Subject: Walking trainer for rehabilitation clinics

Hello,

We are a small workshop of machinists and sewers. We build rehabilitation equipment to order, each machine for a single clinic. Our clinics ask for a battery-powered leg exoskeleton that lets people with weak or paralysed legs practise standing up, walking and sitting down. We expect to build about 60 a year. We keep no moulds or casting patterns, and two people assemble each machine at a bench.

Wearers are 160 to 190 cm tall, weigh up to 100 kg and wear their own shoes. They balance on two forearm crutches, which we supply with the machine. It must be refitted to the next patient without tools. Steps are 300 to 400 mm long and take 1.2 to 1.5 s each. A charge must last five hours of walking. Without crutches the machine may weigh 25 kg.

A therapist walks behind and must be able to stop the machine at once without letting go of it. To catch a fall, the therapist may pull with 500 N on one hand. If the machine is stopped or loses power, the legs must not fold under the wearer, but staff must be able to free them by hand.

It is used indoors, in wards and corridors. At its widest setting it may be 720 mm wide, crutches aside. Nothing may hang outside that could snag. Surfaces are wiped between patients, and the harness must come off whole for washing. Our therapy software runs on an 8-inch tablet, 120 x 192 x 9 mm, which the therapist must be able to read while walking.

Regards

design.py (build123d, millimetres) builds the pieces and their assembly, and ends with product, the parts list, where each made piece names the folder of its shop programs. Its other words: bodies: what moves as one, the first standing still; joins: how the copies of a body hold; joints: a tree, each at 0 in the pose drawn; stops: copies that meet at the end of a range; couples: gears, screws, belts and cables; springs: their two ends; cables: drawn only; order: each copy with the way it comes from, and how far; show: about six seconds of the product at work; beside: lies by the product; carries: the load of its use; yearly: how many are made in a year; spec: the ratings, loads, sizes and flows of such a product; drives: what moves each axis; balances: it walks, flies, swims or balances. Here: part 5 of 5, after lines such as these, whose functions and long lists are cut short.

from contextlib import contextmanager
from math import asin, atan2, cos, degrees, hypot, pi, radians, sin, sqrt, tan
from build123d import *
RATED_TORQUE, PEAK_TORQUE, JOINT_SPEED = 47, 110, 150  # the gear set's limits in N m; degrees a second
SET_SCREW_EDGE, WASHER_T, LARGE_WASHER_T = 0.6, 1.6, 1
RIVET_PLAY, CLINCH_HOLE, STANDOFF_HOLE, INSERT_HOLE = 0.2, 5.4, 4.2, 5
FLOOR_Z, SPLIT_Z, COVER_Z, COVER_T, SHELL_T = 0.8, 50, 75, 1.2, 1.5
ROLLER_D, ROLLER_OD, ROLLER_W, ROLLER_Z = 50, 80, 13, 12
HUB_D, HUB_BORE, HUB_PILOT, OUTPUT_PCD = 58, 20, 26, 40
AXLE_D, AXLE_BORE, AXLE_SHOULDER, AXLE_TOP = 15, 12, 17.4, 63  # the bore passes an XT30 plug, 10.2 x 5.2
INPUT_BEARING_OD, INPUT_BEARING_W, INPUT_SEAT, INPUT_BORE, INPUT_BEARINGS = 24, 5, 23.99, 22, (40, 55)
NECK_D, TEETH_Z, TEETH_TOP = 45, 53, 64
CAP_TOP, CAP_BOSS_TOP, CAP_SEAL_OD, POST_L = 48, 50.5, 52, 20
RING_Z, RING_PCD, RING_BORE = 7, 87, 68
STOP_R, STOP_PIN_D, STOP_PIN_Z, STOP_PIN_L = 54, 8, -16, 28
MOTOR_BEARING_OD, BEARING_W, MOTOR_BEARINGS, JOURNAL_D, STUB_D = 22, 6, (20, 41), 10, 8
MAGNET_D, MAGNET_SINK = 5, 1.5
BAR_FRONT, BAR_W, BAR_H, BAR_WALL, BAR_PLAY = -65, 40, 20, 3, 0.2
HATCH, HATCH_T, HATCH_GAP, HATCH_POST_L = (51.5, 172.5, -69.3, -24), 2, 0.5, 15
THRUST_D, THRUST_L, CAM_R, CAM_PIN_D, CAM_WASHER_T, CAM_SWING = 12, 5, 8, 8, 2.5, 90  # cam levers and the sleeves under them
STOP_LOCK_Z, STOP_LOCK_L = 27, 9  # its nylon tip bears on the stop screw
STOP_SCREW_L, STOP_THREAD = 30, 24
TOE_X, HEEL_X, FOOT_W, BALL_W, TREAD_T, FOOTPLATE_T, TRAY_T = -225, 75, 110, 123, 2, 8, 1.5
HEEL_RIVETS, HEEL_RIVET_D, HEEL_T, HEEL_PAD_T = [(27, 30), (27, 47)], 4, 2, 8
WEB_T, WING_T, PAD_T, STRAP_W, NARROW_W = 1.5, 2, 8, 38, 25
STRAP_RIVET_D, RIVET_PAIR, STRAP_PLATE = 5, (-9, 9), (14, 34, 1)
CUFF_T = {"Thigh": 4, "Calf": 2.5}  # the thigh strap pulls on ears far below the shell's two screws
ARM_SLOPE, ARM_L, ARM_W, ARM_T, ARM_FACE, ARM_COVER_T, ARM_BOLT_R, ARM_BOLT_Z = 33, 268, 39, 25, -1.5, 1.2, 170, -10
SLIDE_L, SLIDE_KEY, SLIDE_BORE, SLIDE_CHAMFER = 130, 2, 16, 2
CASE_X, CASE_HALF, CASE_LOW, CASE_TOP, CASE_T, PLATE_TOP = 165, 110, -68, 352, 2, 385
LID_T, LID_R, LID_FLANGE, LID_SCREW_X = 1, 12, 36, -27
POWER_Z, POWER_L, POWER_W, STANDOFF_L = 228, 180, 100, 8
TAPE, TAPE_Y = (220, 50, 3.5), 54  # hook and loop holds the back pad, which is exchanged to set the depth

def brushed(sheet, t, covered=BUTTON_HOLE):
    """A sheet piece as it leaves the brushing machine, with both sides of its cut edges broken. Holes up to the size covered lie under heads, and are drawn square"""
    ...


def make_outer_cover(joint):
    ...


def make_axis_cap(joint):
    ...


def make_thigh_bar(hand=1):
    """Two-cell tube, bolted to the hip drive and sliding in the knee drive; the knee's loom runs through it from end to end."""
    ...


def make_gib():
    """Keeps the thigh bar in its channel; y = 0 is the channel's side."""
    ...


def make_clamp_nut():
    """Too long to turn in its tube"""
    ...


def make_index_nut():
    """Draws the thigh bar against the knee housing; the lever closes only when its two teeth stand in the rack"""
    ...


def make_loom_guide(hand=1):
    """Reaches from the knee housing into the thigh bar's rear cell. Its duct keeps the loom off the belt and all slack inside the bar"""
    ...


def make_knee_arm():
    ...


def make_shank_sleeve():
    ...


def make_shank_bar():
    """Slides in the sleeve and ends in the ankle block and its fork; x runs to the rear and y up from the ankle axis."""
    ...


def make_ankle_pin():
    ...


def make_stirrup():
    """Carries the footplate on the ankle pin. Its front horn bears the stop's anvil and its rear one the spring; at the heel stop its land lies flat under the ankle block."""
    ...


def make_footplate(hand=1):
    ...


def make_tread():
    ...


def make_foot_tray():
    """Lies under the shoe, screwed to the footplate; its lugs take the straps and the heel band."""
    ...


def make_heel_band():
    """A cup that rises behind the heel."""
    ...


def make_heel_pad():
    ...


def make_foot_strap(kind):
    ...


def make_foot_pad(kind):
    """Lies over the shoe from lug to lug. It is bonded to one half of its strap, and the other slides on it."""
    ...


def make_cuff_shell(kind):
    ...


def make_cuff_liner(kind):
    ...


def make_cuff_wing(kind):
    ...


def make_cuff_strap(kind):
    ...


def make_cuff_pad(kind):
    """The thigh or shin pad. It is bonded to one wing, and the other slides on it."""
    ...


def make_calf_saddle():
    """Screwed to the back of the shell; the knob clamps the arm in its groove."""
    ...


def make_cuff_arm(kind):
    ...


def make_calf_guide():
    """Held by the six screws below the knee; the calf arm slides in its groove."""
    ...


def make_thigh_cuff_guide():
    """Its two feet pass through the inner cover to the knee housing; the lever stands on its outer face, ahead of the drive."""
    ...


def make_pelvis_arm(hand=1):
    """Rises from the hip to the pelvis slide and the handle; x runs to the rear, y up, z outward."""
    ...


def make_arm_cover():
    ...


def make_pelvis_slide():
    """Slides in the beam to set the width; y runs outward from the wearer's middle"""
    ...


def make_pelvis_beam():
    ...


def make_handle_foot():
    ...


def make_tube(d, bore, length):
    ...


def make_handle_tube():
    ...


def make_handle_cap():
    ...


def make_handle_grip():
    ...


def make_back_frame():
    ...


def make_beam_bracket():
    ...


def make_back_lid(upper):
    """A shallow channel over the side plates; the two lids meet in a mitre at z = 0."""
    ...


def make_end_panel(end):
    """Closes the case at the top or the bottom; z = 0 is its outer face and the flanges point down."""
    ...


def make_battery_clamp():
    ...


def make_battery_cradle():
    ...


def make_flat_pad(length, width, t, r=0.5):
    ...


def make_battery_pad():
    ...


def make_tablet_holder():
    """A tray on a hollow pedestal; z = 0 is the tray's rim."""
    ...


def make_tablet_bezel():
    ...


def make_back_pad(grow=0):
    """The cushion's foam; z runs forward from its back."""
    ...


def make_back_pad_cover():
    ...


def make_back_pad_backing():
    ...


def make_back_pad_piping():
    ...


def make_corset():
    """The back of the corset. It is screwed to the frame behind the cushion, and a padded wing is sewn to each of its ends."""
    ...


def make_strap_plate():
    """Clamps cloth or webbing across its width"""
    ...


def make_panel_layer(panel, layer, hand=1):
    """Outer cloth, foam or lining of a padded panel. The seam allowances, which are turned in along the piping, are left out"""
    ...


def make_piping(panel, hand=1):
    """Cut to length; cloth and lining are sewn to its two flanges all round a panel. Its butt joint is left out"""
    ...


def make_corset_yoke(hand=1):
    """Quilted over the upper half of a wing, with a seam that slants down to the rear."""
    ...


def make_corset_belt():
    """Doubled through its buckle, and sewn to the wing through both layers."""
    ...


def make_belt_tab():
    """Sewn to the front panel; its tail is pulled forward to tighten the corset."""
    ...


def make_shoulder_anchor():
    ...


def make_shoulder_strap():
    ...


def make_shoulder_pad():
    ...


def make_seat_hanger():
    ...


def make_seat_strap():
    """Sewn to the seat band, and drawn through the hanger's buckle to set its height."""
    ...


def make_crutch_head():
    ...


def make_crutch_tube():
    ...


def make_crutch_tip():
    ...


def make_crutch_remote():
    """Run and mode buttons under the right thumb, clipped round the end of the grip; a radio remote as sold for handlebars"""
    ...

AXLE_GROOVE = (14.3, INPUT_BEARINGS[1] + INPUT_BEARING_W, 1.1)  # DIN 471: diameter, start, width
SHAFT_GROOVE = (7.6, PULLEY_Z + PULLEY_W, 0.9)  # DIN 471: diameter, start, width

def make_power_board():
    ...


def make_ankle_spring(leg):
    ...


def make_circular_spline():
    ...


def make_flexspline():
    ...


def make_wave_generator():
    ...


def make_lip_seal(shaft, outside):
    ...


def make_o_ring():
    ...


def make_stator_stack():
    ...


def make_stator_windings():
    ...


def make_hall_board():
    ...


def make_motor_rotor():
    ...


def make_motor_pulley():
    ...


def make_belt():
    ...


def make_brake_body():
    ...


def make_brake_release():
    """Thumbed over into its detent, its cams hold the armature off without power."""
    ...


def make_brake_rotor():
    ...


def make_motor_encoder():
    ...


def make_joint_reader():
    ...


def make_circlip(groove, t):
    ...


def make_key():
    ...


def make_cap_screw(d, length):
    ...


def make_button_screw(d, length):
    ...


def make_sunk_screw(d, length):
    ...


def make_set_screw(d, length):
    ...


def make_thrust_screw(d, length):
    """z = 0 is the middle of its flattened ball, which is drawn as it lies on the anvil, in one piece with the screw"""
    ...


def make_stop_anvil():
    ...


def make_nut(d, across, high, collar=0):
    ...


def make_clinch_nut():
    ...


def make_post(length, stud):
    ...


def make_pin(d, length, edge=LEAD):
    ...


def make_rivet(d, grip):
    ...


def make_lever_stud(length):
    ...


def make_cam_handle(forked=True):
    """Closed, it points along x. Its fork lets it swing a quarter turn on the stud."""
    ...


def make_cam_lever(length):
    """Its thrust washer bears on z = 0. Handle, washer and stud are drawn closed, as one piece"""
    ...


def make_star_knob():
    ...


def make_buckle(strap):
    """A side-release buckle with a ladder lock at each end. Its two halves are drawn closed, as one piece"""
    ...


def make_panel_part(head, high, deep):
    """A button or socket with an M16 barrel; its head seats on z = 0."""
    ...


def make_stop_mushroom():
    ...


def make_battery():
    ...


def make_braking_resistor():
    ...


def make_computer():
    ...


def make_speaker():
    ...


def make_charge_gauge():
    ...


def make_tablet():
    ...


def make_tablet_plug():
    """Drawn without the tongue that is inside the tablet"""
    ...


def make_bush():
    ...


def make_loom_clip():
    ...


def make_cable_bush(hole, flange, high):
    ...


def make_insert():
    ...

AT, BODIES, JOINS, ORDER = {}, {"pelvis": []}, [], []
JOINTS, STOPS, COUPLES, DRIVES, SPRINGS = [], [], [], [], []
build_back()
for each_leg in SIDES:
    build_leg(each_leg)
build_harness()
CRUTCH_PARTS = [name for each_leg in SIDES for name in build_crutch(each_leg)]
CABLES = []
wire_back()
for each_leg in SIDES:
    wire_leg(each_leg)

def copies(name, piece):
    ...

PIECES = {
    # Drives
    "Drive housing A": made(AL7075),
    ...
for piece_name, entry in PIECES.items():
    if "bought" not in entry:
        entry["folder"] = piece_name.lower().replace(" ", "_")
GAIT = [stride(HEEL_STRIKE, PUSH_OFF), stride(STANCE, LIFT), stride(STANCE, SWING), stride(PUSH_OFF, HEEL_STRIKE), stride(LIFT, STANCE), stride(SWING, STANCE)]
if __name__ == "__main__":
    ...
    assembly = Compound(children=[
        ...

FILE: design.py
        *copies("Hip outer cover", brushed(make_outer_cover("hip"), COVER_T)),  # Hip outer cover
        *copies("Knee outer cover", brushed(make_outer_cover("knee"), COVER_T)),  # Knee outer cover
        *copies("Hip axis cap", make_axis_cap("hip")),  # Hip axis cap
        *copies("Knee axis cap", make_axis_cap("knee")),  # Knee axis cap
        *copies("Crossed roller inner ring", make_tube(64.9, ROLLER_D, ROLLER_W)),  # Crossed roller inner ring
        *copies("Crossed roller outer ring", make_tube(ROLLER_OD, 65, ROLLER_W)),  # Crossed roller outer ring
        *copies("Circular spline", make_circular_spline()),  # Circular spline
        *copies("Flexspline", make_flexspline()),  # Flexspline
        *copies("Wave generator", make_wave_generator()),  # Wave generator
        *copies("Input bearing inner ring", make_tube(17.9, AXLE_D, INPUT_BEARING_W)),  # Input bearing inner ring
        *copies("Input bearing outer ring", make_tube(INPUT_BEARING_OD, 18, INPUT_BEARING_W)),  # Input bearing outer ring
        *copies("Motor bearing inner ring", make_tube(13.8, JOURNAL_D, BEARING_W)),  # Motor bearing inner ring
        *copies("Motor bearing outer ring", make_tube(MOTOR_BEARING_OD, 13.9, BEARING_W)),  # Motor bearing outer ring
        *copies("Stator stack", make_stator_stack()),  # Stator stack
        *copies("Stator windings", make_stator_windings()),  # Stator windings
        *copies("Hall sensors", make_hall_board()),  # Hall sensors
        *copies("Motor rotor", make_motor_rotor()),  # Motor rotor
        *copies("Brake body", make_brake_body()),  # Brake body
        *copies("Brake rotor", make_brake_rotor()),  # Brake rotor
        *copies("Brake release", make_brake_release()),  # Brake release
        *copies("Motor pulley", make_motor_pulley()),  # Motor pulley
        *copies("Belt", make_belt()),  # Belt
        *copies("Shaft key", make_key()),  # Shaft key
        *copies("Circlip 15", make_circlip(AXLE_GROOVE[0], 1)),  # Circlip 15
        *copies("Circlip 8", make_circlip(SHAFT_GROOVE[0], 0.8)),  # Circlip 8
        *copies("Wave washer", make_tube(21.6, 17.8, 0.7)),  # Wave washer
        *copies("Output seal", make_lip_seal(HUB_D, RING_BORE)),  # Output seal
        *copies("Input seal", make_lip_seal(NECK_D, CAP_SEAL_OD)),  # Input seal
        *copies("Gear cap O-ring", make_o_ring()),  # Gear cap O-ring
        *copies("Encoder magnet", make_pin(MAGNET_D, 2, 0.15)),  # Encoder magnet
        *copies("Motor encoder", make_motor_encoder()),  # Motor encoder
        *copies("Encoder ring", make_tube(64, HUB_D + 0.06, 3.5)),  # Encoder ring
        *copies("Encoder reader", make_joint_reader()),  # Encoder reader
        *copies("Post", make_post(POST_L, 4.5)),  # Post
        *copies("Hatch post", make_post(HATCH_POST_L, 6)),  # Hatch post
        *copies("Loom clip", make_loom_clip()),  # Loom clip
        *copies("Left thigh bar", make_thigh_bar()),  # Left thigh bar
        *copies("Right thigh bar", make_thigh_bar(-1)),  # Right thigh bar
        *copies("Gib", make_gib()),  # Gib
        *copies("Clamp nut", make_clamp_nut()),  # Clamp nut
        *copies("Index nut", make_index_nut()),  # Index nut
        *copies("Left loom guide", make_loom_guide(-1)),  # Left loom guide
        *copies("Right loom guide", make_loom_guide()),  # Right loom guide
        *copies("Knee arm", make_knee_arm()),  # Knee arm
        *copies("Shank sleeve", make_shank_sleeve()),  # Shank sleeve
        *copies("Shank bar", make_shank_bar()),  # Shank bar
        *copies("Ankle pin", make_ankle_pin()),  # Ankle pin
        *copies("Left ankle spring", make_ankle_spring("left")),  # Left ankle spring
        *copies("Right ankle spring", make_ankle_spring("right")),  # Right ankle spring
        *copies("Stirrup", make_stirrup()),  # Stirrup
        *copies("Ankle bush", make_bush()),  # Ankle bush
        *copies("Left footplate", make_footplate(-1)),  # Left footplate
        *copies("Right footplate", make_footplate()),  # Right footplate
        *copies("Foot tray", brushed(make_foot_tray(), TRAY_T)),  # Foot tray
        *copies("Tread", make_tread()),  # Tread
        *copies("Heel band", make_heel_band()),  # Heel band
        *copies("Heel pad", make_heel_pad()),  # Heel pad
        *copies("Toe strap", make_foot_strap("Toe")),  # Toe strap
        *copies("Instep strap", make_foot_strap("Instep")),  # Instep strap
        *copies("Ankle strap", make_foot_strap("Ankle")),  # Ankle strap
        *copies("Toe pad", make_foot_pad("Toe")),  # Toe pad
        *copies("Instep pad", make_foot_pad("Instep")),  # Instep pad
        *copies("Ankle pad", make_foot_pad("Ankle")),  # Ankle pad
        *copies("Thigh cuff guide", make_thigh_cuff_guide()),  # Thigh cuff guide
        *copies("Calf guide", make_calf_guide()),  # Calf guide
        *copies("Thigh cuff arm", make_cuff_arm("Thigh")),  # Thigh cuff arm
        *copies("Calf cuff arm", make_cuff_arm("Calf")),  # Calf cuff arm
        *copies("Thigh cuff shell", make_cuff_shell("Thigh")),  # Thigh cuff shell
        *copies("Calf cuff shell", make_cuff_shell("Calf")),  # Calf cuff shell
        *copies("Thigh cuff liner", make_cuff_liner("Thigh")),  # Thigh cuff liner
        *copies("Calf cuff liner", make_cuff_liner("Calf")),  # Calf cuff liner
        *copies("Calf saddle", make_calf_saddle()),  # Calf saddle
        *copies("Thigh cuff wing", make_cuff_wing("Thigh")),  # Thigh cuff wing
        *copies("Calf cuff wing", make_cuff_wing("Calf")),  # Calf cuff wing
        *copies("Thigh strap", make_cuff_strap("Thigh")),  # Thigh strap
        *copies("Calf strap", make_cuff_strap("Calf")),  # Calf strap
        *copies("Thigh strap pad", make_cuff_pad("Thigh")),  # Thigh strap pad
        *copies("Calf strap pad", make_cuff_pad("Calf")),  # Calf strap pad
        *copies("Strap plate", make_strap_plate()),  # Strap plate
        *copies("Pelvis beam", make_pelvis_beam()),  # Pelvis beam
        *copies("Pelvis slide", make_pelvis_slide()),  # Pelvis slide
        *copies("Left pelvis arm", make_pelvis_arm()),  # Left pelvis arm
        *copies("Right pelvis arm", make_pelvis_arm(-1)),  # Right pelvis arm
        *copies("Arm cover", brushed(make_arm_cover(), ARM_COVER_T)),  # Arm cover
        *copies("Handle foot", make_handle_foot()),  # Handle foot
        *copies("Handle tube", make_handle_tube()),  # Handle tube
        *copies("Handle cap", make_handle_cap()),  # Handle cap
        *copies("Handle grip", make_handle_grip()),  # Handle grip
        *copies("Stop switch", make_panel_part(20, 5, 30)),  # Stop switch
        *copies("Stop mushroom", make_stop_mushroom()),  # Stop mushroom
        *copies("Push button", make_panel_part(18, 2, 26)),  # Push button
        *copies("Back frame", brushed(make_back_frame(), CASE_T)),  # Back frame
        *copies("Beam bracket", make_beam_bracket()),  # Beam bracket
        *copies("Upper lid", brushed(make_back_lid(upper=True), LID_T, covered=0)),  # Upper lid
        *copies("Lower lid", brushed(make_back_lid(upper=False), LID_T)),  # Lower lid
        *copies("Top panel", make_end_panel("top")),  # Top panel
        *copies("Bottom panel", make_end_panel("bottom")),  # Bottom panel
        *copies("Battery clamp", make_battery_clamp()),  # Battery clamp
        *copies("Battery cradle", make_battery_cradle()),  # Battery cradle
        *copies("Battery pad", make_battery_pad()),  # Battery pad
        *copies("Power board", make_power_board()),  # Power board
        *copies("Tablet holder", make_tablet_holder()),  # Tablet holder
        *copies("Tablet bezel", make_tablet_bezel()),  # Tablet bezel
        *copies("Battery", make_battery()),  # Battery
        *copies("Braking resistor", make_braking_resistor()),  # Braking resistor
        *copies("Computer", make_computer()),  # Computer
        *copies("Tablet", make_tablet()),  # Tablet
        *copies("Tablet plug", make_tablet_plug()),  # Tablet plug
        *copies("Power button", make_panel_part(18, 2, 26)),  # Power button
        *copies("Charge socket", make_panel_part(19, 6, 16)),  # Charge socket
        *copies("Charge gauge", make_charge_gauge()),  # Charge gauge
        *copies("Loudspeaker", make_speaker()),  # Loudspeaker
        *copies("Back pad", make_back_pad()),  # Back pad
        *copies("Back pad cover", make_back_pad_cover()),  # Back pad cover
        *copies("Back pad backing", make_back_pad_backing()),  # Back pad backing
        *copies("Back pad piping", make_back_pad_piping()),  # Back pad piping
        *copies("Hook and loop tape", make_flat_pad(*TAPE)),  # Hook and loop tape
        *copies("Corset", make_corset()),  # Corset
        *copies("Left corset wing", make_panel_layer("wing", "cloth", -1)),  # Left corset wing
        *copies("Left wing padding", make_panel_layer("wing", "padding", -1)),  # Left wing padding
        *copies("Left wing lining", make_panel_layer("wing", "lining", -1)),  # Left wing lining
        *copies("Left wing piping", make_piping("wing", -1)),  # Left wing piping
        *copies("Left corset yoke", make_corset_yoke(-1)),  # Left corset yoke
        *copies("Right corset wing", make_panel_layer("wing", "cloth")),  # Right corset wing
        *copies("Right wing padding", make_panel_layer("wing", "padding")),  # Right wing padding
        *copies("Right wing lining", make_panel_layer("wing", "lining")),  # Right wing lining
        *copies("Right wing piping", make_piping("wing")),  # Right wing piping
        *copies("Right corset yoke", make_corset_yoke()),  # Right corset yoke
        *copies("Corset front", make_panel_layer("front", "cloth")),  # Corset front
        *copies("Front padding", make_panel_layer("front", "padding")),  # Front padding
        *copies("Front lining", make_panel_layer("front", "lining")),  # Front lining
        *copies("Front piping", make_piping("front")),  # Front piping
        *copies("Seat band", make_panel_layer("seat", "cloth")),  # Seat band
        *copies("Seat padding", make_panel_layer("seat", "padding")),  # Seat padding
        *copies("Seat lining", make_panel_layer("seat", "lining")),  # Seat lining
        *copies("Seat piping", make_piping("seat")),  # Seat piping
        *copies("Corset belt", make_corset_belt()),  # Corset belt
        *copies("Belt tab", make_belt_tab()),  # Belt tab
        *copies("Shoulder anchor", make_shoulder_anchor()),  # Shoulder anchor
        *copies("Shoulder strap", make_shoulder_strap()),  # Shoulder strap
        *copies("Shoulder pad", make_shoulder_pad()),  # Shoulder pad
        *copies("Seat hanger", make_seat_hanger()),  # Seat hanger

        *copies("Seat strap", make_seat_strap()),  # Seat strap
        *copies("Buckle 38", make_buckle(STRAP_W)),  # Buckle 38
        *copies("Buckle 25", make_buckle(NARROW_W)),  # Buckle 25
        *copies("Crutch head", make_crutch_head()),  # Crutch head
        *copies("Crutch tube", make_crutch_tube()),  # Crutch tube
        *copies("Crutch collar", make_tube(27, 22, 22)),  # Crutch collar
        *copies("Crutch leg", make_tube(19, 16, 520)),  # Crutch leg
        *copies("Crutch tip", make_crutch_tip()),  # Crutch tip
        *copies("Crutch remote", make_crutch_remote()),  # Crutch remote
        *copies("Calf cuff lever", make_cam_lever(15)),  # Calf cuff lever
        *copies("Thigh cuff lever", make_cam_lever(25)),  # Thigh cuff lever
        *copies("Thigh lever", make_cam_handle()),  # Thigh lever
        *copies("Thigh lever washer", make_tube(2 * CAM_R, 6.4, CAM_WASHER_T)),  # Thigh lever washer
        *copies("Thigh lever stud", make_lever_stud(20)),  # Thigh lever stud
        *copies("Shank lever", make_cam_lever(30)),  # Shank lever
        *copies("Pelvis lever", make_cam_lever(40)),  # Pelvis lever
        *copies("Star knob", make_star_knob()),  # Star knob
        *copies("Thrust sleeve", make_tube(THRUST_D, 6.4, THRUST_L)),  # Thrust sleeve
        *copies("Beam spacer", make_tube(THRUST_D, 6.4, 10)),  # Beam spacer
        *copies("Bar spacer", make_tube(THRUST_D, 6.4, BAR_H)),  # Bar spacer
        *copies("Cable bush", make_cable_bush(SLIDE_BORE, 19, 1.5)),  # Cable bush
        *copies("Panel nut", make_nut(16, 19, 3)),  # Panel nut
        *copies("Large washer M5", make_tube(15, 5.3, LARGE_WASHER_T)),  # Large washer M5
        *copies("Washer M5", make_tube(10, 5.3, 1)),  # Washer M5
        *copies("Washer M6", make_tube(12, 6.4, WASHER_T)),  # Washer M6
        *copies("Lock nut M6", make_nut(6, 10, 5.2, 1.8)),  # Lock nut M6
        *copies("Lock nut M5", make_nut(5, 8, 4.7, 1.5)),  # Lock nut M5
        *copies("Lock nut M3", make_nut(3, 5.5, 2.4, 1.6)),  # Lock nut M3
        *copies("Clinch nut M4", make_clinch_nut()),  # Clinch nut M4
        *copies("Standoff", make_tube(STANDOFF_HOLE, 3, STANDOFF_L)),  # Standoff
        *copies("Insert M4", make_insert()),  # Insert M4
        *copies("Cuff rivet", make_rivet(STRAP_RIVET_D, CUFF_T["Calf"] + WING_T + LARGE_WASHER_T)),  # Cuff rivet
        *copies("Long cuff rivet", make_rivet(STRAP_RIVET_D, CUFF_T["Thigh"] + WING_T + LARGE_WASHER_T)),  # Long cuff rivet
        *copies("Foot rivet", make_rivet(STRAP_RIVET_D, TRAY_T + WEB_T + LARGE_WASHER_T)),  # Foot rivet
        *copies("Heel rivet", make_rivet(HEEL_RIVET_D, TRAY_T + HEEL_T)),  # Heel rivet
        *copies("Dowel 6x16", make_pin(6, 16)),  # Dowel 6x16
        *copies("Dowel 3x8", make_pin(3, 8, 0.3)),  # Dowel 3x8
        *copies("Stop pin", make_pin(STOP_PIN_D, STOP_PIN_L)),  # Stop pin
        *copies("Stop anvil", make_stop_anvil()),  # Stop anvil
        *copies("Ankle stop screw with nylon patch", make_thrust_screw(8, STOP_SCREW_L)),  # Ankle stop screw with nylon patch
        *copies("Stop lock screw", make_button_screw(5, STOP_LOCK_L)),  # Stop lock screw
        *copies("Way plug", make_set_screw(8, 6)),  # Way plug
        *copies("Button screw M4x8 with thread lock", make_button_screw(4, 8)),  # Button screw M4x8 with thread lock
        *copies("Button screw M5x10 with thread lock", make_button_screw(5, 10)),  # Button screw M5x10 with thread lock
        *copies("Button screw M3x6", make_button_screw(3, 6)),  # Button screw M3x6
        *copies("Button screw M3x10", make_button_screw(3, 10)),  # Button screw M3x10
        *copies("Button screw M4x10", make_button_screw(4, 10)),  # Button screw M4x10
        *copies("Button screw M5x8", make_button_screw(5, 8)),  # Button screw M5x8
        *copies("Button screw M5x18", make_button_screw(5, 18)),  # Button screw M5x18
        *copies("Button screw M5x20", make_button_screw(5, 20)),  # Button screw M5x20
        *copies("Button screw M6x25", make_button_screw(6, 25)),  # Button screw M6x25
        *copies("Button screw M6x40", make_button_screw(6, 40)),  # Button screw M6x40
        *copies("Cap screw M3x8", make_cap_screw(3, 8)),  # Cap screw M3x8
        *copies("Cap screw M3x16", make_cap_screw(3, 16)),  # Cap screw M3x16
        *copies("Cap screw M5x10", make_cap_screw(5, 10)),  # Cap screw M5x10
        *copies("Cap screw M5x16", make_cap_screw(5, 16)),  # Cap screw M5x16
        *copies("Cap screw M6x12", make_cap_screw(6, 12)),  # Cap screw M6x12
        *copies("Cap screw M6x20", make_cap_screw(6, 20)),  # Cap screw M6x20
        *copies("Cap screw M6x25", make_cap_screw(6, 25)),  # Cap screw M6x25
        *copies("Sunk screw M3x8", make_sunk_screw(3, 8)),  # Sunk screw M3x8
        *copies("Sunk screw M3x12", make_sunk_screw(3, 12)),  # Sunk screw M3x12
        *copies("Sunk screw M3x20", make_sunk_screw(3, 20)),  # Sunk screw M3x20
        *copies("Sunk screw M6x20", make_sunk_screw(6, 20)),  # Sunk screw M6x20
        *copies("Sunk screw M5x30", make_sunk_screw(5, 30)),  # Sunk screw M5x30
    ])

product = {
    "name": "Lower-limb rehabilitation exoskeleton",
    "yearly": 60,
    "pieces": PIECES,
    "bodies": BODIES,
    "joins": JOINS,
    "joints": sorted(JOINTS, key=lambda each: "range" not in each),
    "stops": STOPS,
    "couples": COUPLES,
    "drives": DRIVES,
    "springs": SPRINGS,
    # Rails, all from the power board:
    #   battery 25.9 V (21 to 29.4 V), 40 A, through the 35 A fuse; charged at 7 A through a 10 A fuse and a blocking diode from the WS16 socket, whose plug blocks the relay
    #   drive bus 25.9 V, 2 A mean in walking and 27 A peak in standing up, behind the 35 A relay, whose coil current runs through the first contacts of both stop buttons, in series;
    #     a 15 A fuse for each leg; 1 kilohm precharges it; above 30.5 V the 4.7 ohm braking resistor takes up to 200 W of regeneration
    #   logic rail 25.9 V, 3 A fuse, behind the power button, a 1 A fuse for each leg; it stays on after a stop, and each driver board makes its own 12 V and 3.3 V of it
    #   brake rail 25.9 V, 1.1 A, from the logic rail through the second contacts of both stop buttons, in series, a 1 A fuse for each leg: a stop sets all four brakes, whatever the controllers do
    #   from the logic rail: 12 V 2 A for the relay, 5 V 2 A for the computer, 5 V 2 A for the tablet
    # Each leg: two bus wires and a link cable (CAN, logic rail, brake rail) through the hollow hip axle to the hip driver, and on through the thigh bar to the knee driver.
    # Each driver board: motor phases (9.1 A rated, 21.4 A peak), Hall sensors, motor encoder, joint encoder and brake (0.27 A to open, half of that to hold), each on its own plug.
    #   The four boards are alike, so the knees' onward sockets stay empty.
    # Power board inputs: stop buttons (one in each handle), power button, battery thermistor. Outputs: gauge, computer, tablet, braking resistor.
    # The computer drives the loudspeaker, reads the command button on the upper lid, and hears tablet and crutch remote by radio.
    "cables": CABLES,
    "order": ORDER,
    "show": GAIT * 2,
    "balances": True,  # it walks, but it is the wearer who keeps the balance, on the crutches
    "beside": CRUTCH_PARTS,
    "carries": [{"on": ["Foot tray-1", "Foot tray-2"], "newtons": 1000}],  # a wearer of 100 kg
    "spec": {
        "grams": 27000,
        "volts": 25.9, "watts": 70, "run_hours": 5,  # the watts are the mean draw in walking
        "loads": [  # the drives' peak torque and what it asks of the cuffs, the wearer on the forefoot, and the therapist's hands
            {"joint": "right hip", "newton_metres": PEAK_TORQUE}, {"joint": "right knee", "newton_metres": PEAK_TORQUE}, {"joint": "right ankle", "newton_metres": 125},
            {"on": "Thigh cuff shell-2", "newtons": 350, "way": [1, 0, 0]}, {"on": "Calf cuff shell-2", "newtons": 365, "way": [-1, 0, 0]},
            {"on": "Handle tube-1", "newtons": 500, "way": [1, 0, 0]}, {"on": "Tablet holder-1", "newtons": 200, "way": [0, 0, -1]},
        ],
    },
}
